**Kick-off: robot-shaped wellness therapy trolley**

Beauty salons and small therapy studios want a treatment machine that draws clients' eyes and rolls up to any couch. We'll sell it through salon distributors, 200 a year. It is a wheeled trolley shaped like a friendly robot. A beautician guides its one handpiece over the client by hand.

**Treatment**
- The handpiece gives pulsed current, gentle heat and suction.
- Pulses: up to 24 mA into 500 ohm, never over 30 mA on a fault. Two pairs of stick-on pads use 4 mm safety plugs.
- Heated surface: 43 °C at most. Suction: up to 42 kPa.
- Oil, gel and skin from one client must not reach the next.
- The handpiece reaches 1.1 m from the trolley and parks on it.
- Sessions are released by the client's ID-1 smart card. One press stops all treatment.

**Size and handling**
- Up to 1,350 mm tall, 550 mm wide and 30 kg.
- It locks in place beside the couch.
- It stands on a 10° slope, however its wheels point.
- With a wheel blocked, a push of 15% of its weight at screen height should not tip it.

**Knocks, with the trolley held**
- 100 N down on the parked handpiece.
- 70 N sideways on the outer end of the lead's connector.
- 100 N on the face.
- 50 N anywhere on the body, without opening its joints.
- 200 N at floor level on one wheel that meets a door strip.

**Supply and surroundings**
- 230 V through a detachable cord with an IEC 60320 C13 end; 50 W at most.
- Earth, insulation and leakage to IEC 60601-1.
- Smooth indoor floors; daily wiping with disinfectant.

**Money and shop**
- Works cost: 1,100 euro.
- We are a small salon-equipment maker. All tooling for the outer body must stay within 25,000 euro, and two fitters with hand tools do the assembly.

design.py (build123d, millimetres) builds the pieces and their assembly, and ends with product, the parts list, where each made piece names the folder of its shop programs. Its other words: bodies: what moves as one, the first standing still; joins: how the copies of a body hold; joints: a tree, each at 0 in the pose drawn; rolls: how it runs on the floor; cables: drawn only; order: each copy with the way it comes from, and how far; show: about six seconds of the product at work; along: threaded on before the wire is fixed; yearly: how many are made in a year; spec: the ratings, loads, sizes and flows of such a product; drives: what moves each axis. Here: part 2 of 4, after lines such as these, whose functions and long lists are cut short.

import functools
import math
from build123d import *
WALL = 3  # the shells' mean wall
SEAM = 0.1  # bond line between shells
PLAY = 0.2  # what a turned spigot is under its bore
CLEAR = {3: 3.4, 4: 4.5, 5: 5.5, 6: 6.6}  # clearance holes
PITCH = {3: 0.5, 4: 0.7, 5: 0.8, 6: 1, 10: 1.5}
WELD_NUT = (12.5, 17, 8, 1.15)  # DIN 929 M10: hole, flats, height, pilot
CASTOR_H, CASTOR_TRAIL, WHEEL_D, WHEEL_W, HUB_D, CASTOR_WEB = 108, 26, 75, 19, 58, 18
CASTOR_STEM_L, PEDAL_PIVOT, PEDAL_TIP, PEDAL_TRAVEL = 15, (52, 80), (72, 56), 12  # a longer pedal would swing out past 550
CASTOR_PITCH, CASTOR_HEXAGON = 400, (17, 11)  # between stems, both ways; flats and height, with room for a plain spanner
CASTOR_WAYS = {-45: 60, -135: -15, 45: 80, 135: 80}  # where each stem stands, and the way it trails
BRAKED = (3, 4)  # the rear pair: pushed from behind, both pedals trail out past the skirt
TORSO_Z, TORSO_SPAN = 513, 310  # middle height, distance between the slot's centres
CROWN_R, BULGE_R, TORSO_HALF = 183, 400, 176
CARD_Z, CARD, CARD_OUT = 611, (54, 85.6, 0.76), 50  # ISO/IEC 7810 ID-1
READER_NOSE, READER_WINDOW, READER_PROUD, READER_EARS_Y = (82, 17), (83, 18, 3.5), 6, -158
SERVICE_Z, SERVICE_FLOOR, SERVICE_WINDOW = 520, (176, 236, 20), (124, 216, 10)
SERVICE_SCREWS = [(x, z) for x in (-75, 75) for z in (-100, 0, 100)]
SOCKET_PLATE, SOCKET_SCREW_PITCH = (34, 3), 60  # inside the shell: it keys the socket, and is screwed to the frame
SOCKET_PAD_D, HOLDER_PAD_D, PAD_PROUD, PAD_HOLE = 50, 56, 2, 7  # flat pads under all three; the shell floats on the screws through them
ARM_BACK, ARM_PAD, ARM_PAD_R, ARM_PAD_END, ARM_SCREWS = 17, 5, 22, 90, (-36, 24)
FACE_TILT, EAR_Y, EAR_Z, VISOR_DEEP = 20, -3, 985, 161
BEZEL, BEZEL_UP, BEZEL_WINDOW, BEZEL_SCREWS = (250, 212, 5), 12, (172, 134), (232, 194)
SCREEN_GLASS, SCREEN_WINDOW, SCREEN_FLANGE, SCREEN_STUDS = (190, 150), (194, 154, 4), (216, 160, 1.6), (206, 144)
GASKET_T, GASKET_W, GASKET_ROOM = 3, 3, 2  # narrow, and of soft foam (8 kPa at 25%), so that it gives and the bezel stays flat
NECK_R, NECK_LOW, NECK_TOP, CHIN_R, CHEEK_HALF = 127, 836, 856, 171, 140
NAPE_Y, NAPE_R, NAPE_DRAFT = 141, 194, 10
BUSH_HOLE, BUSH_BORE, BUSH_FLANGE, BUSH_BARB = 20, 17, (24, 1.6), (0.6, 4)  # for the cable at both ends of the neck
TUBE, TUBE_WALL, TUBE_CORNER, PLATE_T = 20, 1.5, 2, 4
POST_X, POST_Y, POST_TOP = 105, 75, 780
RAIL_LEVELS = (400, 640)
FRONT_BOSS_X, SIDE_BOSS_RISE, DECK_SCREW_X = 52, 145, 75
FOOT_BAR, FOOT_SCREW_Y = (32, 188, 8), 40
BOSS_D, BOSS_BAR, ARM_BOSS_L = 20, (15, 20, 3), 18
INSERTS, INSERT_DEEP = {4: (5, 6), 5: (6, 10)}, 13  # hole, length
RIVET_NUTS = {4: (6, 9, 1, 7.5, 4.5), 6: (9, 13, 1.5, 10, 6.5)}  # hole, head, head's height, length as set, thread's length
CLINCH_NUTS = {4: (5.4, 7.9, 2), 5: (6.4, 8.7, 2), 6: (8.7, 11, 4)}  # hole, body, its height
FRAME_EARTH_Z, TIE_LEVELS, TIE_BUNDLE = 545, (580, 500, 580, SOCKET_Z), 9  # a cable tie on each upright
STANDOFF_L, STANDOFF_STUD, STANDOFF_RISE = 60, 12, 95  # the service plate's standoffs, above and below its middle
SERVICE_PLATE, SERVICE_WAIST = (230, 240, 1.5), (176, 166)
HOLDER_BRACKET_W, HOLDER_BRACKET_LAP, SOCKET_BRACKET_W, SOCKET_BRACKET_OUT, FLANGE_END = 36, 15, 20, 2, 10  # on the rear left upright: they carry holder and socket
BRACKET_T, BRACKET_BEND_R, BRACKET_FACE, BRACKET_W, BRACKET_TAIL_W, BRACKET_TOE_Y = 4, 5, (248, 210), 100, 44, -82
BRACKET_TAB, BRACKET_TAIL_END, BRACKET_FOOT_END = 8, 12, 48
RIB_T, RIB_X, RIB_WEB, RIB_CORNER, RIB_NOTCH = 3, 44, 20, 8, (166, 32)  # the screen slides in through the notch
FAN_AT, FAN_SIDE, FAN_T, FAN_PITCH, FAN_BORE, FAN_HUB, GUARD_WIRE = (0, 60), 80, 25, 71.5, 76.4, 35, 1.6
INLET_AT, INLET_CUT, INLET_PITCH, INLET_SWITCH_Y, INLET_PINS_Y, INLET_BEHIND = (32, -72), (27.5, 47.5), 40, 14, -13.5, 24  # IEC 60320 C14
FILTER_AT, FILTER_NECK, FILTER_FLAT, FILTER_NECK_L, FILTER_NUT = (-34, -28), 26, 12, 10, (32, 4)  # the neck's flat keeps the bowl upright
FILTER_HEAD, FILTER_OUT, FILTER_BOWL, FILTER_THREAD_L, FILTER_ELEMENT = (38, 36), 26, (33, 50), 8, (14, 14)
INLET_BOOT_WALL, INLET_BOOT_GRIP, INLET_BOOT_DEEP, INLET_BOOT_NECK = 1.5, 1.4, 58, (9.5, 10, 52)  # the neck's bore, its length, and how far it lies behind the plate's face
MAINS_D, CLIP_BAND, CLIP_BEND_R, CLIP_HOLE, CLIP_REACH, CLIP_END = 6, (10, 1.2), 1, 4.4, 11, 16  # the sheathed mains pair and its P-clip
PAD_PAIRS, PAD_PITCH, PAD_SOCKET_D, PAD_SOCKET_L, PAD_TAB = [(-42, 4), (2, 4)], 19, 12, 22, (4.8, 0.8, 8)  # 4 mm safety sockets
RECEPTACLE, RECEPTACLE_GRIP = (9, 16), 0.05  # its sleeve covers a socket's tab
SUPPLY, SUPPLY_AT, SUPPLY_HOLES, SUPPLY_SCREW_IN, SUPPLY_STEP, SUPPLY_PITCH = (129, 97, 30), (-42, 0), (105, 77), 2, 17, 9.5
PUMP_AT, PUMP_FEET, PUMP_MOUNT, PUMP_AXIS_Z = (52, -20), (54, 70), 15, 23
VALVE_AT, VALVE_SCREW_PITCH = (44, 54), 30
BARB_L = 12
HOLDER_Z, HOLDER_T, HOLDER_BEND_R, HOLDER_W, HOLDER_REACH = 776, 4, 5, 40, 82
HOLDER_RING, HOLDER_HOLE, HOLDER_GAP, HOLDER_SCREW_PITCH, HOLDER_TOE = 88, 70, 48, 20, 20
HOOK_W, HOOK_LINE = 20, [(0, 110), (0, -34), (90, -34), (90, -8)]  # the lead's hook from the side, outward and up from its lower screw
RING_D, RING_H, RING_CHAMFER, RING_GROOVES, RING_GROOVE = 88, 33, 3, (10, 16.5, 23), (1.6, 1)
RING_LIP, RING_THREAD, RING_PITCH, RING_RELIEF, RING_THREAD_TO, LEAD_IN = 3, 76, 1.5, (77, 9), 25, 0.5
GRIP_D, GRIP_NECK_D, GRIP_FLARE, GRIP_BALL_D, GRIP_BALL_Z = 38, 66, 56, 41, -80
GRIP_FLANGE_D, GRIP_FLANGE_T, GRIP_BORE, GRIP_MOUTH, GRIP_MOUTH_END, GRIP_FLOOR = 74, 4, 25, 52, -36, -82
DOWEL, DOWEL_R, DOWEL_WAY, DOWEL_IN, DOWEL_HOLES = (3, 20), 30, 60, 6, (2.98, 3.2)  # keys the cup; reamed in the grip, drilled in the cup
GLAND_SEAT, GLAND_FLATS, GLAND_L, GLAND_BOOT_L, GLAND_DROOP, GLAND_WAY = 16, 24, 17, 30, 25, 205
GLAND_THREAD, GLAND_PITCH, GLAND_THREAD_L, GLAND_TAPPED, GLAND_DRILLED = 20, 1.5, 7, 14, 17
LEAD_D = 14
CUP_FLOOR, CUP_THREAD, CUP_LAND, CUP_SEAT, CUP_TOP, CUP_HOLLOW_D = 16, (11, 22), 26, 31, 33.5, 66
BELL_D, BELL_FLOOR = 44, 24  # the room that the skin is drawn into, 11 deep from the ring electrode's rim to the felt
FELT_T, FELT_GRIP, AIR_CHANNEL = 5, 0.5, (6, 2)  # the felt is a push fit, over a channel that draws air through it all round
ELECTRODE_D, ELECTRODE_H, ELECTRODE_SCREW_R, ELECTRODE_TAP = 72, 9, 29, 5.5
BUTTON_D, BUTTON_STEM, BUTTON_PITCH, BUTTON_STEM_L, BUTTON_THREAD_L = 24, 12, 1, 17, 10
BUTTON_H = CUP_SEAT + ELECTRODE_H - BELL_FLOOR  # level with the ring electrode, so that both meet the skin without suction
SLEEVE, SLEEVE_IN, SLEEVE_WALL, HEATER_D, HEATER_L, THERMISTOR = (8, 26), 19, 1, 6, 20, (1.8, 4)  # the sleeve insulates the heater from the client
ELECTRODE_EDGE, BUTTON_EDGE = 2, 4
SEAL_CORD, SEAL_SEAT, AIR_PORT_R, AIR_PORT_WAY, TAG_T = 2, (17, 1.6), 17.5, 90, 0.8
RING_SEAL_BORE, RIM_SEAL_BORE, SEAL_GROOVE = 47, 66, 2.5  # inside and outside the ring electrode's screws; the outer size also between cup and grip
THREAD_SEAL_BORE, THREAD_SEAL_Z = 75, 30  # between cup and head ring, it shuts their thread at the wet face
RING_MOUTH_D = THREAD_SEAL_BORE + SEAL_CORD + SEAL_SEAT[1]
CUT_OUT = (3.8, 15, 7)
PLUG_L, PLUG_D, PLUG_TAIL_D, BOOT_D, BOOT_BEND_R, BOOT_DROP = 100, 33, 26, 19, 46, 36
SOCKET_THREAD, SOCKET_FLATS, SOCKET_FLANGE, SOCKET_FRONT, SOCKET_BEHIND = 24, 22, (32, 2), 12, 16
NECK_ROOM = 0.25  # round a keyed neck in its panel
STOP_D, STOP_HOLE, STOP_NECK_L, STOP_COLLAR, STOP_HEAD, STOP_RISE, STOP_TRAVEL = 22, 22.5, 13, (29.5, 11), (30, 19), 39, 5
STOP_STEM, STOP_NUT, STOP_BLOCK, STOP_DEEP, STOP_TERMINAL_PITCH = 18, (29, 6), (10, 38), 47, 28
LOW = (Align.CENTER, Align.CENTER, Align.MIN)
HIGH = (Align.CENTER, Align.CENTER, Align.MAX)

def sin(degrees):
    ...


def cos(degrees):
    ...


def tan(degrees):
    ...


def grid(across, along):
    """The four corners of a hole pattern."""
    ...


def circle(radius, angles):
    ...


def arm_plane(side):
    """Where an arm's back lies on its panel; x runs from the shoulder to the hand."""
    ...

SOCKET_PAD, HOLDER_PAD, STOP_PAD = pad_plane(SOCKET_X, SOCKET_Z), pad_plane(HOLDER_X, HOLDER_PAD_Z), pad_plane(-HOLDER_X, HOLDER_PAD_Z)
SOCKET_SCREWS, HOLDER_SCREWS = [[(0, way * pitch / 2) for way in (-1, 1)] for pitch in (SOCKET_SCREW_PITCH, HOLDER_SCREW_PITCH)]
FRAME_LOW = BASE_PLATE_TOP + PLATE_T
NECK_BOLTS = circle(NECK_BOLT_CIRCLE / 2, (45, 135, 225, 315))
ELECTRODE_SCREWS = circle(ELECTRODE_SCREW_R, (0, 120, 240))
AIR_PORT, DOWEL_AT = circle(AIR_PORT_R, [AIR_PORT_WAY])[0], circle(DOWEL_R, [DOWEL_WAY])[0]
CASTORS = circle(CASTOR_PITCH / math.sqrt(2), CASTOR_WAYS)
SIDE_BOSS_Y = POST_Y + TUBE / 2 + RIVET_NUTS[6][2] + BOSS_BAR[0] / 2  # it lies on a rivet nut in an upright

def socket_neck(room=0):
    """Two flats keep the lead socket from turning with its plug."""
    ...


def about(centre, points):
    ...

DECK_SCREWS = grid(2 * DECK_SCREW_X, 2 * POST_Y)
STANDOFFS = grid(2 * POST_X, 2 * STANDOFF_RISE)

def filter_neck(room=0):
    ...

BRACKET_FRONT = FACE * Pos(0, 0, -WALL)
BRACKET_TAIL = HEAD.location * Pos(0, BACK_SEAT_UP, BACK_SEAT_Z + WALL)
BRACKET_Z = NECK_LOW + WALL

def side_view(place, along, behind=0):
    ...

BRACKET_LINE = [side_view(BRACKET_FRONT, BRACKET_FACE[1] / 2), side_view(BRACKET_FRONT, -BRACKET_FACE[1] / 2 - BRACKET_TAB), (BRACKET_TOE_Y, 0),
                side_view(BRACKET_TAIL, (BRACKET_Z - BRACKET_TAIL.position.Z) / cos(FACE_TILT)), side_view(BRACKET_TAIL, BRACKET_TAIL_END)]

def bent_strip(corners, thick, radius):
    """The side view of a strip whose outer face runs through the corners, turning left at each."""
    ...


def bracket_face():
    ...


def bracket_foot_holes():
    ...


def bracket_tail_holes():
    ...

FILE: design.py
def make_head_bracket():
    front, tail = [Plane(Pos(0, 0, -BRACKET_Z) * place) for place in (BRACKET_FRONT, BRACKET_TAIL)]
    with BuildPart() as bracket:
        with BuildSketch(Plane.YZ):
            add(bent_strip(BRACKET_LINE, BRACKET_T, BRACKET_BEND_R))
        extrude(amount=BRACKET_W / 2, both=True)
        with Locations(*[(way * (BRACKET_TAIL_W + BRACKET_W) / 2, BRACKET_FOOT_END, 0) for way in (-1, 1)]):
            Box(BRACKET_W, 2 * NAPE_Y, 4 * NAPE_Y, align=(Align.CENTER, Align.MIN, Align.CENTER), mode=Mode.SUBTRACT)
        with Locations(front):
            Box(*BRACKET_FACE, 4 * BRACKET_T, mode=Mode.SUBTRACT)
        extrude(front * bracket_face(), amount=-BRACKET_T)
        extrude(tail * bracket_tail_holes(), amount=BRACKET_T, mode=Mode.SUBTRACT)
        extrude(bracket_foot_holes(), amount=BRACKET_T, mode=Mode.SUBTRACT)
    return bracket.part


def make_head_rib():
    """As seen from the side. Two are TIG welded into the bracket: they set its bends, and brace the face from the foot."""
    long, deep = RIB_NOTCH
    back = side_view(BRACKET_FRONT, BRACKET_FACE[1] / 2, 2 * BRACKET_T + deep + RIB_WEB)
    with BuildSketch() as outline:
        Polygon(*BRACKET_LINE[:3], (BRACKET_FOOT_END, 0), back, align=None)
        offset(amount=-BRACKET_T, kind=Kind.INTERSECTION)
    notch = Pos(side_view(BRACKET_FRONT, 0, BRACKET_T + deep)) * Rot(0, 0, -FACE_TILT)
    with BuildSketch() as window:
        add(outline.sketch)
        with Locations(notch):
            Rectangle(2 * deep, 4 * long, align=(Align.MAX, Align.CENTER), mode=Mode.SUBTRACT)
        offset(amount=-RIB_WEB, kind=Kind.INTERSECTION)
        fillet(window.vertices(), RIB_CORNER)
    with BuildPart() as rib:
        with BuildSketch() as web:
            add(outline.sketch)
            fillet(web.vertices().filter_by_position(Axis.X, -2 * VISOR_DEEP, 0).filter_by_position(Axis.Y, 0, long), RIB_CORNER)  # clear of the two bends
            with Locations(notch):
                RectangleRounded(2 * deep, long, RIB_CORNER, align=(Align.MAX, Align.CENTER), mode=Mode.SUBTRACT)
            add(window.sketch, mode=Mode.SUBTRACT)
        extrude(amount=RIB_T / 2, both=True)
    return rib.part


def make_bezel():
    with BuildPart() as bezel:
        with BuildSketch():
            RectangleRounded(BEZEL[0], BEZEL[1], 4)
            RectangleRounded(*BEZEL_WINDOW, 2, mode=Mode.SUBTRACT)
        extrude(amount=BEZEL[2])
        with GridLocations(*BEZEL_SCREWS, 2, 2):
            Hole(CLEAR[5] / 2 + 0.25)  # room for the acrylic to grow
    return bezel.part


def make_screen_gasket():
    wide, high = BEZEL_WINDOW[0] + 2, BEZEL_WINDOW[1] + 2
    with BuildPart() as gasket:
        with BuildSketch():
            RectangleRounded(wide + 2 * GASKET_W, high + 2 * GASKET_W, 2 + GASKET_W)
            RectangleRounded(wide, high, 2, mode=Mode.SUBTRACT)
        extrude(amount=GASKET_T)
    return gasket.part


HOLDER_LEAN = math.degrees(math.asin(HOLDER_PAD.z_dir.Z))
HOLDER_RISE = HOLDER_Z - HOLDER_PAD.origin.Z
HOLDER = Plane(HOLDER_PAD.origin, x_dir=-HOLDER_PAD.x_dir, z_dir=(0, 0, 1)).location  # its y points away from the shell
HOLDER_LINE = [(0, HOLDER_RISE), (-HOLDER_RISE * tan(HOLDER_LEAN), HOLDER_RISE), (HOLDER_TOE * sin(HOLDER_LEAN), -HOLDER_TOE * cos(HOLDER_LEAN))]


def holder_ring():
    """The level part of the holder, from y = 0 outward; lifted by 25, the grip's shank leaves sideways through its gap."""
    with BuildSketch() as ring:
        Rectangle(HOLDER_W, HOLDER_REACH, align=(Align.CENTER, Align.MIN))
        with Locations((0, HOLDER_REACH)):
            Circle(HOLDER_RING / 2)
            Circle(HOLDER_HOLE / 2, mode=Mode.SUBTRACT)
            Rectangle(HOLDER_GAP, HOLDER_RING, align=(Align.CENTER, Align.MIN), mode=Mode.SUBTRACT)
        fillet(ring.vertices().filter_by_position(Axis.Y, HOLDER_REACH, 2 * HOLDER_REACH), 2.5)
        fillet(ring.vertices().filter_by_position(Axis.Y, 1, HOLDER_REACH - HOLDER_HOLE / 2 - 1), 12)
    return ring.sketch


def make_holder():
    with BuildPart() as holder:
        with BuildSketch(Plane.YZ):
            add(bent_strip(HOLDER_LINE, HOLDER_T, HOLDER_BEND_R))
        extrude(amount=HOLDER_W / 2, both=True)
        with BuildSketch(Plane.XY.offset(HOLDER_RISE)):
            add(holder_ring())
        extrude(amount=-HOLDER_T)
        with BuildSketch(Plane(HOLDER.inverse() * HOLDER_PAD.location)):
            with Locations(*HOLDER_SCREWS):
                Circle(CLEAR[5] / 2)
        extrude(amount=HOLDER_T, mode=Mode.SUBTRACT)
    return holder.part


def make_lead_hook():
    """Two of the rear shell's screws hold it; the parked lead hangs over it, clear of the floor."""
    with BuildPart() as hook:
        with BuildSketch(Plane.YZ.offset(-HOOK_W / 2)):
            add(bent_strip(HOOK_LINE, HOLDER_T, HOLDER_BEND_R))
        extrude(amount=HOOK_W)
        fillet([e for e in hook.edges().filter_by(Axis.Y) if e.length < 2 * HOLDER_T], 0.4 * HOOK_W)
        with BuildSketch(Plane.XZ):
            with Locations(*[(0, z) for _, z in SERVICE_SCREWS[1:3]]):
                Circle(CLEAR[4] / 2)
        extrude(amount=-HOLDER_T, mode=Mode.SUBTRACT)
    return hook.part


def bracket_place(seat):
    """Where a frame bracket stands: its flange's face lies on the seat, its web square to x, and its bend along its own z."""
    return Pos(seat.origin) * Rot(math.degrees(math.atan2(seat.z_dir.Z, seat.z_dir.Y)), 0, 0)


def bracket_layout(seat, web_x, foot_y, screws):
    """In the bracket's own axes: the corners of its outer face, the plane that its foot is cut on, and the places of its nuts."""
    own, splay, aside = bracket_place(seat).inverse(), math.degrees(math.asin(seat.z_dir.X)), seat.origin.X - web_x
    foot = Plane(own * Plane.ZX.offset(foot_y).location)
    line = [(FLANGE_END * cos(splay), -FLANGE_END * sin(splay)), (-aside, aside * tan(splay)), (-aside, (foot_y - seat.origin.Y) / foot.z_dir.Y)]
    return line, foot, [own * seat.location * Pos(at) for at in screws]


HOLDER_SEAT = HOLDER_PAD.offset(-WALL)
SOCKET_SEATS = [Plane(SOCKET_PAD.location * Pos(*at, -WALL - SOCKET_PLATE[1])) for at in SOCKET_SCREWS]
HOLDER_BRACKET = bracket_layout(HOLDER_SEAT, POST_X - TUBE / 2 - PLATE_T, POST_Y + TUBE / 2 - HOLDER_BRACKET_LAP, HOLDER_SCREWS)
SOCKET_BRACKET = bracket_layout(SOCKET_SEATS[0], POST_X + SOCKET_BRACKET_OUT, POST_Y + TUBE / 2, [(0, 0)])


def frame_bracket(wide, line, foot, nuts):
    with BuildPart() as bracket:
        with BuildSketch():
            add(bent_strip([*line[:2], (line[2][0], line[2][1] - wide)], PLATE_T, BRACKET_BEND_R))
        extrude(amount=wide / 2, both=True)
        split(bisect_by=foot)
        fillet(bracket.edges().filter_by(Axis((0, 0, 0), Plane(nuts[0]).z_dir)), PLATE_T)
        with Locations(*nuts):
            Cylinder(CLINCH_NUTS[5][0] / 2, PLATE_T, align=HIGH, mode=Mode.SUBTRACT)
    return bracket.part


def make_holder_bracket():
    """Welded to an upright's side; the holder is screwed to it through the rear shell."""
    return frame_bracket(HOLDER_BRACKET_W, *HOLDER_BRACKET)


def make_socket_bracket():
    """Two are welded to the same upright's back, above and below the lead socket."""
    return frame_bracket(SOCKET_BRACKET_W, *SOCKET_BRACKET)


def make_socket_plate():
    wide, thick = SOCKET_PLATE
    with BuildPart() as plate:
        with BuildSketch():
            SlotCenterToCenter(SOCKET_SCREW_PITCH, wide, rotation=90)
            add(socket_neck(NECK_ROOM), mode=Mode.SUBTRACT)
        extrude(amount=thick)
        with Locations(*SOCKET_SCREWS):
            Hole(PAD_HOLE / 2)
    return plate.part


# ---------------------------------------------------------------- Handpiece

DRILL_POINT = tan(20)  # of a 140 degree drill, a millimetre of radius
GRIP_TOP = RING_LIP + GRIP_FLANGE_T
GLAND = Pos(0, 0, GRIP_BALL_Z) * Rot(0, 90 + GLAND_DROOP, 0) * Pos(0, 0, GLAND_SEAT)  # a flat on the grip's ball; its z runs out of it
CUP_DOWEL_TOP = GRIP_TOP - DOWEL_IN + DOWEL[1] + 1.5


def grip_line():
    """The grip's outside from the ball's pole to the flange's top, as (r, z); a third number is the radius of an arc to there, + if convex."""
    ball, shank, neck = GRIP_BALL_D / 2, GRIP_D / 2, (GRIP_NECK_D - PLAY) / 2
    flare = ((neck - shank) ** 2 + (GRIP_FLARE - HOLDER_T) ** 2) / (2 * (neck - shank))
    return [(0, GRIP_BALL_Z - ball), (ball, GRIP_BALL_Z, ball), (shank, GRIP_BALL_Z + math.sqrt(ball**2 - shank**2), ball), (shank, -GRIP_FLARE),
            (neck, -HOLDER_T, -flare), (neck, RING_LIP), (GRIP_FLANGE_D / 2, RING_LIP), (GRIP_FLANGE_D / 2, GRIP_TOP)]


def ring_groove(face, bore, wide, deep):
    """What a groove takes from the level face at that height."""
    with BuildPart() as groove:
        with Locations((0, 0, face)):
            Cylinder(bore / 2 + wide, deep, align=HIGH)
            Cylinder(bore / 2, deep, align=HIGH, mode=Mode.SUBTRACT)
    return groove.part


def make_grip():
    inside = [(GRIP_MOUTH / 2, GRIP_TOP), (GRIP_MOUTH / 2, 0), (GRIP_BORE / 2, GRIP_MOUTH_END), (GRIP_BORE / 2, GRIP_FLOOR), (0, GRIP_FLOOR - GRIP_BORE / 2 * DRILL_POINT)]
    line = grip_line() + inside
    with BuildPart() as grip:
        with BuildSketch(Plane.XZ):
            with BuildLine():
                for start, (r, z, *arc) in zip(line, line[1:] + line[:1]):
                    if arc:
                        RadiusArc(start[:2], (r, z), -arc[0])
                    else:
                        Line(start[:2], (r, z))
            make_face()
        revolve(axis=Axis.Z)
        with Locations(GLAND):
            Cylinder(GLAND_FLATS / 2 + 2, GLAND_L, align=LOW, mode=Mode.SUBTRACT)
            Cylinder(GLAND_THREAD / 2, GLAND_TAPPED, align=HIGH, mode=Mode.SUBTRACT)
            Cylinder((GLAND_THREAD - GLAND_PITCH) / 2, GLAND_DRILLED, align=HIGH, mode=Mode.SUBTRACT)
        add(ring_groove(GRIP_TOP, RIM_SEAL_BORE, SEAL_GROOVE, SEAL_SEAT[1]), mode=Mode.SUBTRACT)
        with Locations((*DOWEL_AT, GRIP_TOP)):
            Hole(DOWEL_HOLES[0] / 2, DOWEL_IN + 1)
    return grip.part


def revolved(points):
    with BuildPart() as body:
        with BuildSketch(Plane.XZ):
            Polygon(*points, align=None)
        revolve(axis=Axis.Z)
    return body.part


def ring_mouth():
    """The head ring's plain bore above its thread, with a slim lead-in for the O-ring."""
    mouth = RING_MOUTH_D / 2
    return [(mouth + LEAD_IN, RING_H), (mouth, RING_H - 3 * LEAD_IN), (mouth, RING_THREAD_TO), (RING_THREAD / 2, RING_THREAD_TO)]


def make_head_ring():
    """A union nut: it draws the keyed cup down on the grip's flange, and insulates the grip from the wet face."""
    outer, bore, relief, lip = RING_D / 2, RING_THREAD / 2, RING_RELIEF[0] / 2, GRIP_NECK_D / 2
    wide, deep = RING_GROOVE
    with BuildPart() as ring:
        add(revolved([(lip, 0), (outer - RING_CHAMFER, 0), (outer, RING_CHAMFER), (outer, RING_H - RING_CHAMFER), (outer - RING_CHAMFER, RING_H),
                      *ring_mouth(), (bore, RING_RELIEF[1]), (relief, RING_RELIEF[1]), (relief, RING_LIP), (lip, RING_LIP)]))
        with BuildSketch(Plane.XZ):
            with Locations(*[(outer, z) for z in RING_GROOVES]):
                Rectangle(2 * deep, wide)
        revolve(axis=Axis.Z, mode=Mode.SUBTRACT)
    return ring.part


def cup_outside():
    """A plain pilot enters the ring ahead of the thread, and a land for the O-ring follows it."""
    pilot, outer, land = GRIP_FLANGE_D / 2, RING_THREAD / 2, (RING_MOUTH_D - PLAY) / 2
    return [(pilot - LEAD_IN, GRIP_TOP), (pilot, GRIP_TOP + LEAD_IN), (pilot, CUP_THREAD[0] - outer + pilot), (outer, CUP_THREAD[0]), (outer, CUP_LAND),
            (land - LEAD_IN, CUP_LAND), (land, CUP_LAND + LEAD_IN), (land, CUP_TOP)]


# Round the cup: the thread's relief and the O-ring's groove, as root diameter, from and to
CUP_GROOVES = [(GRIP_FLANGE_D, CUP_THREAD[1], CUP_LAND), (RING_MOUTH_D - 2 * SEAL_SEAT[1], THREAD_SEAL_Z - SEAL_GROOVE / 2, THREAD_SEAL_Z + SEAL_GROOVE / 2)]
# In its faces: two for the ring electrode's O-rings and the air channel, as face, bore, width and depth
CUP_CHANNELS = [*[(CUP_SEAT, bore, SEAL_GROOVE, SEAL_SEAT[1]) for bore in (RING_SEAL_BORE, RIM_SEAL_BORE)], (BELL_FLOOR, 2 * AIR_PORT_R - AIR_CHANNEL[0], *AIR_CHANNEL)]
BARB_THREAD_L = BELL_FLOOR - AIR_CHANNEL[1] - CUP_FLOOR


def cup_inside():
    """The ring electrode's seat, the bell, and the seat of the heated electrode's O-ring."""
    recess, bell, seat = ELECTRODE_D / 2, BELL_D / 2, SEAL_SEAT[0] / 2
    return [(recess, CUP_TOP), (recess, CUP_SEAT), (bell, CUP_SEAT), (bell, BELL_FLOOR), (seat, BELL_FLOOR), (seat, BELL_FLOOR - SEAL_SEAT[1])]


def make_cup():  # insulates the two electrodes
    hollow, stem = CUP_HOLLOW_D / 2, (BUTTON_STEM + PLAY) / 2
    with BuildPart() as cup:
        add(revolved([(hollow, GRIP_TOP), *cup_outside(), *cup_inside(), (stem, BELL_FLOOR - SEAL_SEAT[1]), (stem, CUP_FLOOR), (hollow, CUP_FLOOR)]))
        for root, low, high in CUP_GROOVES:
            add(ring_groove(high, root, RING_D - root, high - low), mode=Mode.SUBTRACT)
        for channel in CUP_CHANNELS:
            add(ring_groove(*channel), mode=Mode.SUBTRACT)
        with Locations(*ELECTRODE_SCREWS):
            Hole(CLEAR[3] / 2)
        with Locations(AIR_PORT):
            Hole(5 / 2)
        with Locations((*DOWEL_AT, CUP_DOWEL_TOP)):
            Cylinder(DOWEL_HOLES[1] / 2, CUP_DOWEL_TOP - CUP_FLOOR, align=HIGH, mode=Mode.SUBTRACT)
    return cup.part


def make_cup_felt():  # it keeps oil, gel and skin out of the lead; picked out with tweezers and changed for each client
    with BuildPart() as felt:
        Cylinder((BELL_D + FELT_GRIP) / 2, FELT_T, align=LOW)
        Hole((BUTTON_D - FELT_GRIP) / 2)
    return felt.part


def make_ring_electrode():
    with BuildPart() as ring:
        Cylinder((ELECTRODE_D - PLAY) / 2, ELECTRODE_H, align=LOW)
        Hole(BELL_D / 2)
        fillet(ring.edges().group_by(Axis.Z)[-1], ELECTRODE_EDGE)
        with Locations(*ELECTRODE_SCREWS):
            Cylinder(3 / 2, ELECTRODE_TAP, align=LOW, mode=Mode.SUBTRACT)
            Cylinder((3 - PITCH[3]) / 2, ELECTRODE_TAP + 1.5, align=LOW, mode=Mode.SUBTRACT)
    return ring.part


def make_heated_electrode():
    with BuildPart() as button:
        Cylinder(BUTTON_D / 2, BUTTON_H, align=LOW)
        fillet(button.edges().group_by(Axis.Z)[-1], BUTTON_EDGE)
        Cylinder(BUTTON_STEM / 2, BUTTON_STEM_L, align=HIGH)
        chamfer(button.edges().group_by(Axis.Z)[0], LEAD_IN)
        with Locations((0, 0, -BUTTON_STEM_L)):
            Cylinder((SLEEVE[0] + SEAM) / 2, SLEEVE_IN, align=LOW, mode=Mode.SUBTRACT)
    return button.part


# ---------------------------------------------------------------- Bought units

WHEEL_Z = WHEEL_D / 2
AXLE_D, SWIVEL_D, SWIVEL_TOP, PEDAL_W, PEDAL_PIN = 8, 34, CASTOR_H - CASTOR_HEXAGON[1], 34, 5


def make_castor_stem():
    """A castor stands on the floor at its origin, and trails along x."""
    with BuildPart() as stem:
        with BuildSketch(Plane.XY.offset(SWIVEL_TOP)):
            RegularPolygon(CASTOR_HEXAGON[0] / 2, 6, major_radius=False)
        extrude(amount=CASTOR_H - SWIVEL_TOP)
        with Locations((0, 0, CASTOR_H)):
            Cylinder(5, CASTOR_STEM_L, align=LOW)
            Cylinder(6, 24, align=HIGH)
        chamfer(stem.edges().group_by(Axis.Z)[-1], 0.9)
    return stem.part


def make_castor_hood():
    x, z = PEDAL_PIVOT
    with BuildPart() as hood:
        with BuildSketch(Plane.XZ):
            with Locations((CASTOR_TRAIL + 1, z - WHEEL_Z)):
                Circle(WHEEL_Z)
            Polygon((-14, z), (-8, WHEEL_Z), (x, z - 12), (x, z), align=None)
            with Locations(PEDAL_PIVOT):
                Circle(5)
        extrude(amount=CASTOR_WEB / 2 - 0.5, both=True)
        with Locations((0, 0, SWIVEL_TOP - 0.05)):
            Cylinder(SWIVEL_D / 2, SWIVEL_TOP - WHEEL_D - 2, align=HIGH)
            Cylinder(6.05, 17, align=HIGH, mode=Mode.SUBTRACT)
        with Locations((CASTOR_TRAIL, 0, WHEEL_Z)):
            Cylinder(AXLE_D / 2, CASTOR_WEB + 2 * WHEEL_W - 10, rotation=(90, 0, 0))
        with Locations((x, 0, z)):
            Cylinder(PEDAL_PIN / 2, PEDAL_W, rotation=(90, 0, 0))
    return hood.part


def make_castor_pedal():
    """Its tail lies on the hood; trodden down, its shoes meet the tyres."""
    (x, z), (tip_x, tip_z) = PEDAL_PIVOT, PEDAL_TIP
    with BuildPart() as pedal:
        with BuildSketch(Plane.XZ):
            Polygon((x - 14, z), (x - 6, z), (x + 3, z - 22), (tip_x - 4, tip_z), (tip_x, tip_z), (tip_x, z - 6), (x + 6, z + 7), (x - 14, z + 5), align=None)
            with Locations(PEDAL_PIVOT):
                Circle(PEDAL_PIN / 2 + 0.05, mode=Mode.SUBTRACT)
            with Locations(Pos(x, z) * Rot(0, 0, PEDAL_TRAVEL) * Pos(CASTOR_TRAIL - x, WHEEL_Z - z)):
                Circle(WHEEL_D / 2, mode=Mode.SUBTRACT)
        extrude(amount=PEDAL_W / 2, both=True)
        with Locations((x + 4.5, 0, z)):
            Box(21, CASTOR_WEB - 0.6, WHEEL_D, mode=Mode.SUBTRACT)
    return pedal.part


def make_castor_wheel():
    """Its inner face lies at z = 0."""
    with BuildPart() as wheel:
        Cylinder(HUB_D / 2, WHEEL_W + 1, align=LOW)
        fillet(wheel.edges().group_by(Axis.Z)[-1], 1)
        Cylinder(AXLE_D / 2 + 0.05, WHEEL_W - 4, align=LOW, mode=Mode.SUBTRACT)
        with Locations((0, 0, WHEEL_W + 1)):
            Cone(HUB_D / 4, HUB_D / 4 + 3, 1, align=HIGH, mode=Mode.SUBTRACT)
    return wheel.part


def make_castor_tyre():
    with BuildPart() as tyre:
        Cylinder(WHEEL_D / 2, WHEEL_W, align=LOW)
        fillet(tyre.edges().filter_by(GeomType.CIRCLE), 4)
        Hole(HUB_D / 2)
    return tyre.part


READER_FRONT = CROWN_R + READER_PROUD + READER_EARS_Y
READER_BODY, READER_EARS_T = (62, 14, 30), 3


def make_card_reader():
    """The ears' front lies at z = 0, and the card comes from +z."""
    with BuildPart() as reader:
        with BuildSketch():
            RectangleRounded(*READER_NOSE, 3)
        extrude(amount=READER_FRONT)
        fillet(reader.edges().group_by(Axis.Z)[-1], 2)
        with BuildSketch():
            SlotCenterToCenter(2 * FRONT_BOSS_X, READER_NOSE[1])
            with GridLocations(2 * FRONT_BOSS_X, 0, 2, 1):
                Circle(CLEAR[5] / 2, mode=Mode.SUBTRACT)
        extrude(amount=-READER_EARS_T)
        Box(*READER_BODY, align=HIGH)
        with Locations((0, 0, READER_FRONT)):
            Box(CARD[0] + 0.3, CARD[2] + 0.2, CARD[1] - CARD_OUT, align=HIGH, mode=Mode.SUBTRACT)
        with BuildSketch(Plane.XY.offset(READER_FRONT)):  # the slot's lead-in
            Rectangle(CARD[0] + 5, CARD[2] + 5)
        extrude(amount=-2.5, taper=45, mode=Mode.SUBTRACT)
    return reader.part


def make_card():
    with BuildPart() as card:
        with BuildSketch(Plane.XZ):
            RectangleRounded(CARD[0], CARD[1], 3.2, align=(Align.CENTER, Align.MAX))
        extrude(amount=CARD[2] / 2, both=True)
    return card.part


SCREEN_CASE, SCREEN_PLUG = (170, 120, 12), (0, -44, -18)
GLASS_T = BRACKET_T + WALL - GASKET_ROOM


def make_screen():
    """The front of its flange lies at z = 0."""
    with BuildPart() as screen:
        Box(*SCREEN_FLANGE, align=HIGH)
        with GridLocations(*SCREEN_STUDS, 2, 2):
            Hole(CLEAR[3] / 2)
        Box(*SCREEN_CASE, align=HIGH)
        with Locations(SCREEN_PLUG):
            Box(18, 7, 8, align=LOW)
    return screen.part


def make_screen_glass():
    with BuildPart() as glass:
        Box(*SCREEN_GLASS, GLASS_T, align=LOW)
    return glass.part


def supply_terminal(k):
    """The top of a screw: 0 and 1 are +12 V, 2 and 3 are 0 V, then earth, neutral and live."""
    return (SUPPLY[0] / 2 - SUPPLY_STEP / 2, -SUPPLY[1] / 2 + 3 + (k + 0.5) * SUPPLY_PITCH, SUPPLY[2] - 10.5)


def make_power_supply():  # without the clear cover that clips over its terminals
    long, wide, high = SUPPLY
    with BuildPart() as supply:
        Box(long, wide, 4, align=LOW)
        with Locations((-SUPPLY_STEP / 2, 0, 0)):
            Box(long - SUPPLY_STEP, wide, high, align=LOW)
            with Locations((0, 0, high)):
                with GridLocations(10, 10, 10, 8):
                    Cylinder(3, 2, mode=Mode.SUBTRACT)
        for x, y, z in map(supply_terminal, range(7)):
            with Locations((x - 1, y, 0)):
                Box(SUPPLY_STEP - 2, SUPPLY_PITCH, z - 2.5, align=LOW)
                with GridLocations(0, SUPPLY_PITCH, 1, 2):
                    Box(SUPPLY_STEP - 2, 1.5, high - 5, align=LOW)
            with Locations((x, y, z)):
                Cylinder(3.3, 2.5, align=HIGH)
        with GridLocations(*SUPPLY_HOLES, 2, 2):
            Cylinder(3 / 2, SUPPLY_SCREW_IN, align=LOW, mode=Mode.SUBTRACT)
    return supply.part


def barb(bore=4):
    """A tail for tube of that bore, from z = 0."""
    way, root, crest = bore / 2 - 0.75, bore / 2 - 0.1, bore / 2 + 0.4
    return revolved([(way, 0), (bore / 2, 0), (bore / 2, BARB_L - 8), (crest, BARB_L - 8), (root, BARB_L - 4), (crest, BARB_L - 4), (root, BARB_L), (way, BARB_L)])


PUMP_FOOT_T, PUMP_MOTOR, PUMP_HEAD = 2, (38, 58), (40, 34, 52)
PUMP_PORTS = [(x, PUMP_FEET[1] / 2 - PUMP_HEAD[1] / 2, PUMP_FOOT_T + PUMP_HEAD[2]) for x in (-10, 10)]  # exhaust, suction
PUMP_TAGS = [(x, PUMP_FEET[1] / 2 - PUMP_HEAD[1] - PUMP_MOTOR[1] - 5, PUMP_AXIS_Z) for x in (-12, 12)]


def make_pump():
    tail = barb()
    with BuildPart() as pump:
        with BuildSketch():
            RectangleRounded(PUMP_FEET[0] + 14, PUMP_FEET[1] + 14, 7)
            with GridLocations(*PUMP_FEET, 2, 2):
                Circle(CLEAR[4] / 2, mode=Mode.SUBTRACT)
        extrude(amount=PUMP_FOOT_T)
        with BuildSketch(Plane.XY.offset(PUMP_FOOT_T)):
            with Locations((0, PUMP_PORTS[0][1])):
                RectangleRounded(*PUMP_HEAD[:2], 5)
        extrude(amount=PUMP_HEAD[2])
        with Locations(Pos(0, PUMP_FEET[1] / 2 - PUMP_HEAD[1], PUMP_AXIS_Z) * Rot(90, 0, 0)):
            Cylinder(PUMP_MOTOR[0] / 2, PUMP_MOTOR[1], align=LOW)
            Cylinder(6.5, PUMP_MOTOR[1] + 4, align=LOW)
        with Locations(*PUMP_TAGS):
            Box(0.6, 6, 3, align=(Align.CENTER, Align.MIN, Align.CENTER))
        with Locations(*PUMP_PORTS):
            add(tail)
    return pump.part


MOUNT_PLATE_T, MOUNT_STUD = 1.5, 10


def make_mount_plate():
    """One end of a rubber buffer; it bears at z = 0, and its stud points down."""
    with BuildPart() as plate:
        Cylinder(PUMP_MOUNT / 2 - 0.3, MOUNT_PLATE_T, align=LOW)
        Cylinder(4 / 2, MOUNT_STUD, align=HIGH)
        chamfer(plate.edges().group_by(Axis.Z)[0], 0.5)
    return plate.part


def make_mount_rubber():
    with BuildPart() as rubber:
        with Locations((0, 0, PUMP_MOUNT / 2)):
            Cylinder(PUMP_MOUNT / 2, PUMP_MOUNT - 2 * MOUNT_PLATE_T)
    return rubber.part


VALVE_BODY = (46, 20, 16)
VALVE_TAGS = [(x, 0, 54) for x in (-5, 5)]
VALVE_PORTS = [(x, 0, VALVE_BODY[2]) for x in (-18, 18)]  # handpiece, pump


def make_vent_valve():
    """3/2: under power it joins its two tails, at rest it vents the handpiece's."""
    tail = barb()
    with BuildPart() as valve:
        Box(*VALVE_BODY, align=LOW)
        Cylinder(9.5, VALVE_TAGS[0][2] - 6, align=LOW)
        with GridLocations(VALVE_SCREW_PITCH, 0, 2, 1):
            Cylinder(3 / 2, 6, align=LOW, mode=Mode.SUBTRACT)
        with Locations(*VALVE_TAGS):
            Box(3, 0.6, 7, align=HIGH)
        with Locations(*VALVE_PORTS):
            add(tail)
        with Locations(Pos(0, -VALVE_BODY[1] / 2, VALVE_BODY[2] / 2) * Rot(-90, 0, 0)):
            Cylinder(1.25, 4, align=LOW, mode=Mode.SUBTRACT)
    return valve.part


FILTER_PORTS = [(x, y, -FILTER_NECK_L) for x, y in circle(7.5, (210, 330, 90))]  # in, out, and the gauge's tail on the clean side
FILTER_MOUTH = Pos(0, -FILTER_HEAD[1] / 2, FILTER_OUT) * Rot(90, 0, 0)  # its z points down


def make_filter_head():
    """It bears on the panel's front at z = 0, and y is up; the element hangs in the bowl."""
    neck, tails = filter_neck(), [barb(), barb(), barb(3)]
    with BuildPart() as head:
        Cylinder(FILTER_NECK / 2 + 4, FILTER_OUT, align=LOW)
        extrude(neck, amount=-FILTER_NECK_L)
        with Locations(FILTER_MOUTH):
            Cylinder(FILTER_HEAD[0] / 2, FILTER_HEAD[1], align=HIGH)
            Cylinder(FILTER_BOWL[0] / 2, FILTER_THREAD_L, align=LOW)
            Cylinder(FILTER_ELEMENT[0] / 2, FILTER_THREAD_L + FILTER_ELEMENT[1], align=LOW)
        for port, tail in zip(FILTER_PORTS, tails):
            with Locations(Pos(port) * Rot(180, 0, 0)):
                add(tail)
    return head.part


def make_filter_bowl():
    """Its mouth lies at z = 0; it holds 21 ml below the element."""
    bore, long = FILTER_BOWL
    with BuildPart() as bowl:
        Cylinder(FILTER_HEAD[0] / 2, long, align=LOW)
        fillet(bowl.edges().group_by(Axis.Z)[-1], 5)
        Cylinder(bore / 2, long - 3, align=LOW, mode=Mode.SUBTRACT)
    return bowl.part


INLET_PINS = [(-7, INLET_PINS_Y - 2), (7, INLET_PINS_Y - 2), (0, INLET_PINS_Y + 2)]  # live, neutral, earth, as IEC 60320-1 places them on a C14
INLET_SWITCH_TABS = about((0, INLET_SWITCH_Y), grid(8, 7))
INLET_FLANGE_T, INLET_TAB_L, ROCKER_TILT = 3, 8, 9
INLET_BODY = (INLET_CUT[0] - 0.4, INLET_CUT[1] - 0.4, 2.3)

def make_mains_inlet():
    """The flange's back lies at z = 0."""
    with BuildPart() as inlet:
        with BuildSketch():
            RectangleRounded(31, 51.5, 2)
            SlotCenterToCenter(INLET_PITCH, 10)
        extrude(amount=INLET_FLANGE_T)
        with BuildSketch():
            RectangleRounded(*INLET_BODY)
        extrude(amount=-INLET_BEHIND)
        with BuildSketch(Plane.XY.offset(INLET_FLANGE_T)):
            with Locations((0, INLET_PINS_Y)):
                Polygon((-12.3, -8.3), (12.3, -8.3), (12.3, 3.3), (7.3, 8.3), (-7.3, 8.3), (-12.3, 3.3), align=None)
        extrude(amount=-16.5, mode=Mode.SUBTRACT)
        with Locations(*[(x, y, 1.5) for x, y in INLET_PINS]):
            Box(2, 4, 15.5, align=HIGH)
        with Locations(*[(x, y, -INLET_BEHIND) for x, y in INLET_PINS + INLET_SWITCH_TABS]):
            Box(0.8, 4.8, INLET_TAB_L, align=HIGH)
        with Locations((0, INLET_SWITCH_Y, INLET_FLANGE_T)):
            Box(19.2, 13, 18, mode=Mode.SUBTRACT)
        with Locations((0, 0, INLET_FLANGE_T)):
            with GridLocations(INLET_PITCH, 0, 2, 1):
                CounterSinkHole(CLEAR[3] / 2, 3.36, counter_sink_angle=90)
        with BuildSketch(Plane.XY.offset(INLET_FLANGE_T)):  # the fuse drawer
            Rectangle(24, 8)
            Rectangle(23, 7, mode=Mode.SUBTRACT)
        extrude(amount=-1.5, mode=Mode.SUBTRACT)
    return inlet.part


INLET_BOOT_MOUTH = Pos(INLET_BODY[0] / 2 + INLET_BOOT_WALL + INLET_BOOT_NECK[1], 0, -INLET_BOOT_NECK[2]) * Rot(0, 90, 0)  # its z runs out of the neck


def make_inlet_boot():
    """Stretched by 5% over the inlet's body up to the plate, it shuts in all seven tabs; the wires leave by its neck."""
    (wide, high, corner), (bore, long, _), wall = INLET_BODY, INLET_BOOT_NECK, INLET_BOOT_WALL
    with BuildPart() as boot:
        with BuildSketch(Plane.XY.offset(-SERVICE_PLATE[2])):
            RectangleRounded(wide + 2 * wall, high + 2 * wall, corner + wall)
        extrude(amount=SERVICE_PLATE[2] - INLET_BOOT_DEEP - wall)
        with Locations(INLET_BOOT_MOUTH):
            Cylinder(bore / 2 + wall, long + wall, align=HIGH)
            Cylinder(bore / 2, long + 2 * wall, align=HIGH, mode=Mode.SUBTRACT)
        with BuildSketch():
            RectangleRounded(wide - INLET_BOOT_GRIP, high - INLET_BOOT_GRIP, corner)
        extrude(amount=-INLET_BOOT_DEEP, mode=Mode.SUBTRACT)
    return boot.part


CLIP_AXIS_Z, CLIP_TOP = MAINS_D / 2 + CLIP_BAND[1], 2 * CLIP_BAND[1] + 0.2


def make_mains_clip():
    """The cable runs along y above its origin, and the stud passes through both legs at +x."""
    wide, thick = CLIP_BAND
    loop, bend, upper = (MAINS_D + thick) / 2, CLIP_BEND_R + thick / 2, CLIP_TOP - thick / 2
    fall = math.degrees(math.asin((CLIP_AXIS_Z - upper - bend) / (loop + bend)))
    knee = (loop + bend) * cos(fall)
    with BuildPart() as band:
        with BuildLine(Plane.XZ) as path:
            Line((CLIP_END, thick / 2), (0, thick / 2))
            CenterArc((0, CLIP_AXIS_Z), loop, -90, -270 - fall)
            CenterArc((knee, upper + bend), bend, 180 - fall, 90 + fall)
            Line((knee, upper), (CLIP_END, upper))
        with BuildSketch(Plane((CLIP_END, 0, thick / 2), x_dir=(0, 1, 0), z_dir=(-1, 0, 0))):
            Rectangle(wide, thick)
        sweep(path=path.line)
        with Locations((CLIP_REACH, 0)):
            Cylinder(CLIP_HOLE / 2, 2 * CLIP_TOP, mode=Mode.SUBTRACT)
        fillet(band.edges().filter_by(Axis.Z).group_by(Axis.X)[-1], 0.4 * wide)
    return band.part


def make_mains_rocker():
    with BuildPart() as rocker:
        with BuildSketch(Plane.XZ):
            Polygon((-8.8, 3.2), (0, 1.8), (8.8, 3.2), (8.2, -3), (-8.2, -3), align=None)
        extrude(amount=6.3, both=True)
    return rocker.part


FAN_FLANGE_T, FAN_STRUT = 4, 3


def make_fan_frame():
    """The outlet lies at z = 0."""
    with BuildPart() as frame:
        with BuildSketch(Plane.XY, Plane.XY.offset(FAN_T - FAN_FLANGE_T)):
            RectangleRounded(FAN_SIDE, FAN_SIDE, 3.5)
        extrude(amount=FAN_FLANGE_T)
        Cylinder(FAN_SIDE / 2 - 0.2, FAN_T, align=LOW)
        Hole(FAN_BORE / 2)
        with GridLocations(FAN_PITCH, FAN_PITCH, 2, 2):
            Hole(4.3 / 2)
        Cylinder(FAN_HUB / 2, FAN_STRUT, align=LOW)
        with PolarLocations(0, 2, angular_range=180):
            Box(FAN_BORE + 1, 4, FAN_STRUT, align=LOW)
    return frame.part


def make_fan_rotor():
    low, high = FAN_STRUT + 0.4, FAN_T - 0.5
    with BuildPart() as rotor:
        with PolarLocations(FAN_BORE / 2 - 12, 7):
            with Locations((0, 0, (low + high) / 2)):
                Box(26, 20, 1.2, rotation=(48, 0, 0))
        Cylinder(FAN_BORE / 2 - 1, FAN_T, align=LOW, mode=Mode.INTERSECT)
        with Locations((0, 0, low)):
            Cylinder(FAN_HUB / 2, high - low, align=LOW)
    return rotor.part


def make_fan_guard():
    reach = FAN_PITCH / math.sqrt(2)
    with BuildPart() as guard:
        with BuildSketch(Plane.XZ):
            with Locations(*[(r, 1.3 * GUARD_WIRE) for r in range(8, 39, 6)]):
                Circle(GUARD_WIRE / 2)
        revolve(axis=Axis.Z)
        with BuildSketch():
            with PolarLocations(reach, 4, start_angle=45):
                Rectangle(reach - 7, GUARD_WIRE, align=(Align.MAX, Align.CENTER))
                Circle(CLEAR[4] / 2 + GUARD_WIRE)
                Circle(CLEAR[4] / 2, mode=Mode.SUBTRACT)
        extrude(amount=GUARD_WIRE)
    return guard.part


PAD_HEAD, PAD_SHROUD, PAD_CONTACT_D, PAD_CONTACT_TOP, PAD_NUT = (14.5, 2.5), (6.4, 8.6, 16), 5, -1.5, (14, 3)
NUT_PANEL = 2  # the nuts of pad sockets and stop button are drawn behind a panel so thick


def make_pad_socket():
    """Its head bears on the panel's front at z = 0; a deep ring takes the plug's shroud."""
    with BuildPart() as socket:
        Cylinder(PAD_HEAD[0] / 2, PAD_HEAD[1], align=LOW)
        chamfer(socket.edges().group_by(Axis.Z)[-1], 0.5)
        Cylinder(PAD_SOCKET_D / 2, PAD_SOCKET_L, align=HIGH)
        Hole(4.2 / 2)
        with Locations((0, 0, PAD_CONTACT_TOP)):
            Cylinder(PAD_CONTACT_D / 2, PAD_SOCKET_L, align=HIGH, mode=Mode.SUBTRACT)
        with BuildSketch(Plane.XY.offset(PAD_HEAD[1])):
            Circle(PAD_SHROUD[1] / 2)
            Circle(PAD_SHROUD[0] / 2, mode=Mode.SUBTRACT)
        extrude(amount=-PAD_SHROUD[2], mode=Mode.SUBTRACT)
    return socket.part


def make_pad_contact():
    with BuildPart() as contact:
        with Locations((0, 0, -PAD_SOCKET_L)):
            Cylinder(PAD_CONTACT_D / 2, PAD_SOCKET_L + PAD_CONTACT_TOP, align=LOW)
            Box(*PAD_TAB, align=HIGH)
        Cylinder(4 / 2, PAD_SOCKET_L - 2, align=HIGH, mode=Mode.SUBTRACT)
    return contact.part


def make_pad_receptacle():  # its sleeve, without the spring contact inside
    """Pushed on a socket's tab up to the socket's back, at z = 0."""
    with BuildPart() as sleeve:
        Cylinder(RECEPTACLE[0] / 2, RECEPTACLE[1], align=HIGH)
        Box(PAD_TAB[0], PAD_TAB[1] - RECEPTACLE_GRIP, PAD_TAB[2], align=HIGH, mode=Mode.SUBTRACT)
        with Locations((0, 0, -PAD_TAB[2])):
            Cylinder(3 / 2, RECEPTACLE[1], align=HIGH, mode=Mode.SUBTRACT)
    return sleeve.part


def make_pad_socket_nut():
    with BuildPart() as nut:
        with BuildSketch(Plane.XY.offset(-NUT_PANEL)):
            RegularPolygon(PAD_NUT[0] / 2, 6, major_radius=False, rotation=30)
            Circle(PAD_SOCKET_D / 2, mode=Mode.SUBTRACT)
        extrude(amount=-PAD_NUT[1])
    return nut.part


def make_stop_body():
    """Its collar bears on the panel's front at z = 0."""
    with BuildPart() as body:
        Cylinder(STOP_COLLAR[0] / 2, STOP_COLLAR[1], align=LOW)
        fillet(body.edges().group_by(Axis.Z)[-1], 1.2)
        Cylinder(STOP_D / 2, STOP_NECK_L, align=HIGH)
        with Locations((0, 0, STOP_COLLAR[1])):
            Hole(STOP_STEM / 2 + 0.15, STOP_TRAVEL + 1)
    return body.part


def make_stop_head():
    with BuildPart() as head:
        with Locations((0, 0, STOP_RISE)):
            Cylinder(STOP_HEAD[0] / 2, STOP_HEAD[1], align=HIGH)
            fillet(head.edges().group_by(Axis.Z)[-1], STOP_HEAD[1] / 2)
            fillet(head.edges().group_by(Axis.Z)[0], 1.5)
            Cylinder(STOP_STEM / 2, STOP_RISE - STOP_COLLAR[1] + 1, align=HIGH)
    return head.part


def make_stop_nut():
    with BuildPart() as nut:
        with Locations((0, 0, -NUT_PANEL)):
            Cylinder(STOP_NUT[0] / 2, STOP_NUT[1], align=HIGH)
        Hole(STOP_D / 2)
        with PolarLocations(STOP_NUT[0] / 2, 12):
            Hole(1.5)
    return nut.part


def make_stop_contacts():
    """They clip on to the body's end; the terminal screws are turned from behind."""
    with BuildPart() as contacts:
        with BuildSketch(Plane.XY.offset(-STOP_NECK_L)):
            RectangleRounded(STOP_COLLAR[0], STOP_COLLAR[0], 2)
        extrude(amount=-6)
        with Locations((0, 0, -STOP_DEEP)):
            Box(*STOP_BLOCK, STOP_DEEP - STOP_NECK_L - 6, align=LOW)
            with GridLocations(0, STOP_TERMINAL_PITCH, 1, 2):
                Cylinder(3.25, 2, mode=Mode.SUBTRACT)
    return contacts.part


def hexagon_nut(thread, flats, high):  # without chamfers, or a lock nut's nylon collar
    with BuildPart() as nut:
        with BuildSketch():
            RegularPolygon(flats / 2, 6, major_radius=False)
            Circle(thread / 2, mode=Mode.SUBTRACT)
        extrude(amount=high)
    return nut.part


SOCKET_PINS = [(x, y, -SOCKET_BEHIND - 5) for x, y in circle(8, range(0, 360, 45))]


def make_lead_socket():
    """Eight contacts, 4.5 apart, round an air port; the flange's back lies at z = 0."""
    neck, tail = socket_neck(), barb()
    with BuildPart() as socket:
        Cylinder(SOCKET_FLANGE[0] / 2, SOCKET_FLANGE[1], align=LOW)
        Cylinder(SOCKET_THREAD / 2, SOCKET_FLANGE[1] + SOCKET_FRONT, align=LOW)
        extrude(neck, amount=-SOCKET_BEHIND)
        with Locations((0, 0, -SOCKET_BEHIND)):
            Hole(1.25)
            add(tail, rotation=(180, 0, 0))
        with Locations(*SOCKET_PINS):
            Cylinder(0.8, 6, align=LOW)
    return socket.part


def make_lead_plug():
    """Its coupling ring bears on the socket's flange at z = 0."""
    ring, body, tail = PLUG_D / 2, PLUG_D / 2 - 1.5, PLUG_TAIL_D / 2
    return revolved([(SOCKET_THREAD / 2, 0), (ring - 1, 0), (ring, 1), (ring, 25), (body, 27), (body, 50), (tail, PLUG_L - 2), (tail - 2, PLUG_L),
                     (1.25, PLUG_L), (1.25, SOCKET_FRONT + 0.5), (SOCKET_THREAD / 2, SOCKET_FRONT + 0.5)])


def make_plug_boot():
    """The lead's bend relief, as it hangs: it leaves the plug along z and turns down, to -y."""
    with BuildPart() as boot:
        with BuildSketch():
            Circle(BOOT_D / 2)
            Circle(LEAD_D / 2 + 0.1, mode=Mode.SUBTRACT)
        revolve(axis=Axis((0, -BOOT_BEND_R, 0), (1, 0, 0)), revolution_arc=90)
        extrude(boot.faces().sort_by(Axis.Y)[0], amount=BOOT_DROP)
    return boot.part


def make_lead_gland():
    """Its hexagon bears at z = 0; the dome nut squeezes the boot on to the lead."""
    with BuildPart() as gland:
        with BuildSketch():
            RegularPolygon(GLAND_FLATS / 2, 6, major_radius=False, rotation=30)
        extrude(amount=4)
        with BuildSketch(Plane.XY.offset(5)):
            RegularPolygon(GLAND_FLATS / 2, 6, major_radius=False, rotation=30)
        extrude(amount=6)
        Cylinder(GLAND_FLATS / 2 - 0.5, GLAND_L, align=LOW)
        fillet(gland.edges().group_by(Axis.Z)[-1], 1.5)
        Cylinder(GLAND_THREAD / 2, GLAND_THREAD_L, align=HIGH)
        chamfer(gland.edges().group_by(Axis.Z)[0], 0.9)
        Hole(LEAD_D / 2 + 0.5)
        with Locations((0, 0, GLAND_L)):
            Hole(BOOT_D / 2, GLAND_L / 2)
    return gland.part


def make_gland_boot():
    bore, end = LEAD_D / 2 + 0.1, GLAND_L + GLAND_BOOT_L
    return revolved([(bore, GLAND_L / 2), (BOOT_D / 2, GLAND_L / 2), (BOOT_D / 2, GLAND_L + GLAND_BOOT_L / 2), (bore + 1.2, end), (bore, end)])


def make_heater_sleeve():
    """Its mouth lies at z = 0; it stands 7 out of the electrode's stem, and the heater lies 5 inside it."""
    with BuildPart() as sleeve:
        Cylinder(SLEEVE[0] / 2, SLEEVE[1], align=LOW)
        Cylinder((HEATER_D + SEAM) / 2, SLEEVE[1] - SLEEVE_WALL, align=LOW, mode=Mode.SUBTRACT)
    return sleeve.part


def make_hose_barb():
    """M5; the hexagon's underside lies at z = 0."""
    tail = barb()
    with BuildPart() as fitting:
        add(hexagon_nut(2.5, 8, 4))
        Cylinder(5 / 2, BARB_THREAD_L, align=HIGH)
        with Locations((0, 0, 4)):
            add(tail)
        Hole(1.25)
    return fitting.part


def plain_ring(bore, outside, thick):
    with BuildPart() as ring:
        Cylinder(outside / 2, thick, align=LOW)
        if bore:
            Hole(bore / 2)
    return ring.part


def o_ring(bore):
    with BuildPart() as ring:
        Torus((bore + SEAL_CORD) / 2, SEAL_CORD / 2)
    return ring.part


def make_cut_out():
    """Its sensing face lies at x = 0, and a lead leaves each end."""
    with BuildPart() as case:
        Box(*CUT_OUT, align=(Align.MAX, Align.CENTER, Align.MIN))
    return case.part


def make_cable_bush():
    """Its flange bears at z = 0, and four slit fingers snap behind a 4 mm plate."""
    bore, sleeve, flange, (barb, nose) = BUSH_BORE / 2, (BUSH_HOLE - PLAY / 2) / 2, BUSH_FLANGE[0] / 2, BUSH_BARB
    behind = -PLATE_T - SEAM
    with BuildPart() as bush:
        add(revolved([(bore, BUSH_FLANGE[1]), (flange, BUSH_FLANGE[1]), (flange, 0), (sleeve, 0), (sleeve, behind), (sleeve + barb, behind), (sleeve - barb, behind - nose), (bore, behind - nose)]))
        with PolarLocations(0, 2, angular_range=180):
            Box(2 * flange, 2, 2 * PLATE_T + nose, align=HIGH, mode=Mode.SUBTRACT)
    return bush.part


def make_cable_tie():
    """Drawn tight round an upright and the wires on its +x face."""
    wide, thick = 3.6, 1.2
    with BuildSketch() as bundle:
        RectangleRounded(TUBE, TUBE, TUBE_CORNER)
        with Locations(((TUBE + TIE_BUNDLE) / 2, 0)):
            Circle(TIE_BUNDLE / 2)
        make_hull()
    with BuildPart() as tie:
        with BuildSketch():
            add(bundle.sketch)
            offset(amount=thick)
            add(bundle.sketch, mode=Mode.SUBTRACT)
        extrude(amount=wide / 2, both=True)
        with Locations((-TUBE / 2 - thick / 2, 0, 0)):
            Box(4.6, 6.4, 6.2, align=(Align.MAX, Align.CENTER, Align.CENTER))
    return tie.part


TAG_REACH = {3: 10, 4: 12, 12: 17}


def tag(stud):
    """A ring terminal; its barrel points along x."""
    with BuildPart() as terminal:
        with BuildSketch():
            Circle(stud / 2 + 1.6 + stud // 10)
            Rectangle(TAG_REACH[stud], 2.8, align=(Align.MIN, Align.CENTER))
            Circle(stud / 2 + 0.15, mode=Mode.SUBTRACT)
        extrude(amount=TAG_T)
        with Locations(Pos(TAG_REACH[stud], 0, 1.65) * Rot(0, 90, 0)):
            Cylinder(1.65, 4.5, align=HIGH)
    return terminal.part


# ---------------------------------------------------------------- Fasteners

SCREW_HEADS = {"ISO7380": {4: (7.6, 2.2, 2.5), 5: (9.5, 2.75, 3), 6: (10.5, 3.3, 4)}, "ISO4762": {4: (7, 4, 3), 5: (8.5, 5, 4), 6: (10, 6, 5)},
               "ISO7045": {3: (5.6, 2.4, 1.8), 4: (8, 3.1, 2.4)}, "ISO10642": {3: (6.72, 1.86, 2)}}  # across, high, drive
NUTS = {"ISO4032 M3": (3, 5.5, 2.4), "ISO4035 M5": (5, 8, 2.7), "ISO4035 M12x1": (12, 18, 6), "ISO10511 M4": (4, 7, 5)}  # thread, flats, high
EARTH_STUD_L, STUD_FLANGE_T = 12, 1


@functools.cache
def screw(name):
    """A screw by its standard's name; its head bears at z = 0."""
    standard, size = name.split(" M")
    thread, length = map(int, size.split("x"))
    across, high, drive = SCREW_HEADS[standard][thread]
    with BuildPart() as body:
        Cylinder(thread / 2, length, align=HIGH)
        chamfer(body.edges().group_by(Axis.Z)[0], 0.6 * PITCH[thread])
        if standard == "ISO10642":
            Cone(thread / 2, across / 2, high, align=HIGH)
        else:
            Cylinder(across / 2, high, align=LOW)
            fillet(body.edges().group_by(Axis.Z)[-1], high * {"ISO7380": 0.8, "ISO7045": 0.5, "ISO4762": 0.1}[standard])
        with BuildSketch(body.faces().sort_by(Axis.Z)[-1]):
            if standard == "ISO7045":
                with PolarLocations(0, 2, angular_range=180):
                    Rectangle(1.5 * drive, 0.35 * drive)
            else:
                RegularPolygon(drive / 2, 6, major_radius=False)
        extrude(amount=-0.55 * high, mode=Mode.SUBTRACT)
    return body.part


def clinch_nut(thread):
    hole, across, high = CLINCH_NUTS[thread]
    return revolved([(thread / 2, -0.9), (hole / 2, -0.9), (hole / 2, 0), (across / 2, 0), (across / 2, high), (thread / 2, high)])


def rivet_nut(thread):
    # At its length as set, without the collar that folds behind the wall
    hole, head, high, length, threaded = RIVET_NUTS[thread]
    neck = 0.6 * thread
    return revolved([(thread / 2, -length), (hole / 2, -length), (hole / 2, 0), (head / 2, 0), (head / 2, high), (neck, high), (neck, threaded - length), (thread / 2, threaded - length)])


def make_weld_nut():
    hole, flats, high, pilot = WELD_NUT
    with BuildPart() as nut:
        add(hexagon_nut(10, flats, high))
        Cylinder((hole - PLAY) / 2, pilot, align=HIGH)
        Hole(10 / 2)
    return nut.part


def make_weld_stud():
    return revolved([(0, 0), (2.75, 0), (2.75, STUD_FLANGE_T), (2, STUD_FLANGE_T), (2, EARTH_STUD_L), (0, EARTH_STUD_L)])


def insert(thread):  # without its knurls
    hole, long = INSERTS[thread]
    return revolved([(thread / 2, 0), (hole / 2, 0), (hole / 2, -long), (thread / 2, -long)])


def make_dowel():
    with BuildPart() as dowel:
        Cylinder(DOWEL[0] / 2, DOWEL[1], align=LOW)
        chamfer(dowel.edges().filter_by(GeomType.CIRCLE), 0.3)
    return dowel.part


def make_standoff():
    with BuildPart() as standoff:
        with BuildSketch():
            RegularPolygon(5, 6, major_radius=False)
        extrude(amount=STANDOFF_L)
        Cylinder(6 / 2, STANDOFF_STUD, align=HIGH)
        with Locations((0, 0, STANDOFF_L)):
            Hole(6 / 2, 12)
    return standoff.part


# ---------------------------------------------------------------- Where everything stands

FLIP = Rot(180, 0, 0)


def facing(point, normal, x_dir=(1, 0, 0)):
    return Plane(point, x_dir=x_dir, z_dir=normal).location


def spread(place, points, z=0):
    return [place * Pos(x, y, z) for x, y in points]


def lifted(places, z):
    return [place * Pos(0, 0, z) for place in places]


def flipped(places, z=0):
    return [place * Pos(0, 0, z) * FLIP for place in places]


FLOOR = Location()
SWIVELS = [Pos(at) * Rot(0, 0, way) for at, way in zip(CASTORS, CASTOR_WAYS.values())]
PEDALS = [SWIVELS[k - 1] for k in BRAKED]
WHEELS = [swivel * Pos(CASTOR_TRAIL, side * CASTOR_WEB / 2, WHEEL_Z) * Rot(-side * 90, 0, 0) for swivel in SWIVELS for side in (1, -1)]
FOOT_NUTS = spread(FLOOR, grid(2 * POST_X, 2 * FOOT_SCREW_Y), FRAME_LOW)
POSTS = [Pos(x, y, FRAME_LOW) * Rot(0, 0, 180 * (y < 0)) for x, y in grid(2 * POST_X, 2 * POST_Y)]  # their holes look away from the decks
SIDE_RAILS = [Pos(side * POST_X, 0, z) * Rot(0, 0, side * 90) for side in (1, -1) for z in RAIL_LEVELS]
NECK_NUTS = spread(FLOOR, NECK_BOLTS, NECK_LOW - PLATE_T)
DECK_NUTS = [place for z in RAIL_LEVELS for place in spread(FLOOR, DECK_SCREWS, z + TUBE / 2)]
POST_NUTS = [facing((x, POST_Y + TUBE / 2, SERVICE_Z + z), (0, 1, 0)) for x, z in STANDOFFS]
SIDE_FIXINGS = [(side, j, TORSO_Z + k * SIDE_BOSS_RISE) for side in (1, -1) for j in (-1, 1) for k in (-1, 1)]
SIDE_NUTS = [facing((side * POST_X, j * (POST_Y + TUBE / 2), z), (0, j, 0)) for side, j, z in SIDE_FIXINGS]
SIDE_BOSSES = [facing((side * (POST_X - TUBE / 2), j * SIDE_BOSS_Y, z), (-side, 0, 0), (0, 1, 0)) for side, j, z in SIDE_FIXINGS]
SIDE_WASHERS = lifted(SIDE_NUTS, RIVET_NUTS[6][2] + BOSS_BAR[0])

ARMS = [arm_plane(side).location * Pos(0, 0, ARM_BACK + ARM_PAD) for side in (1, -1)]
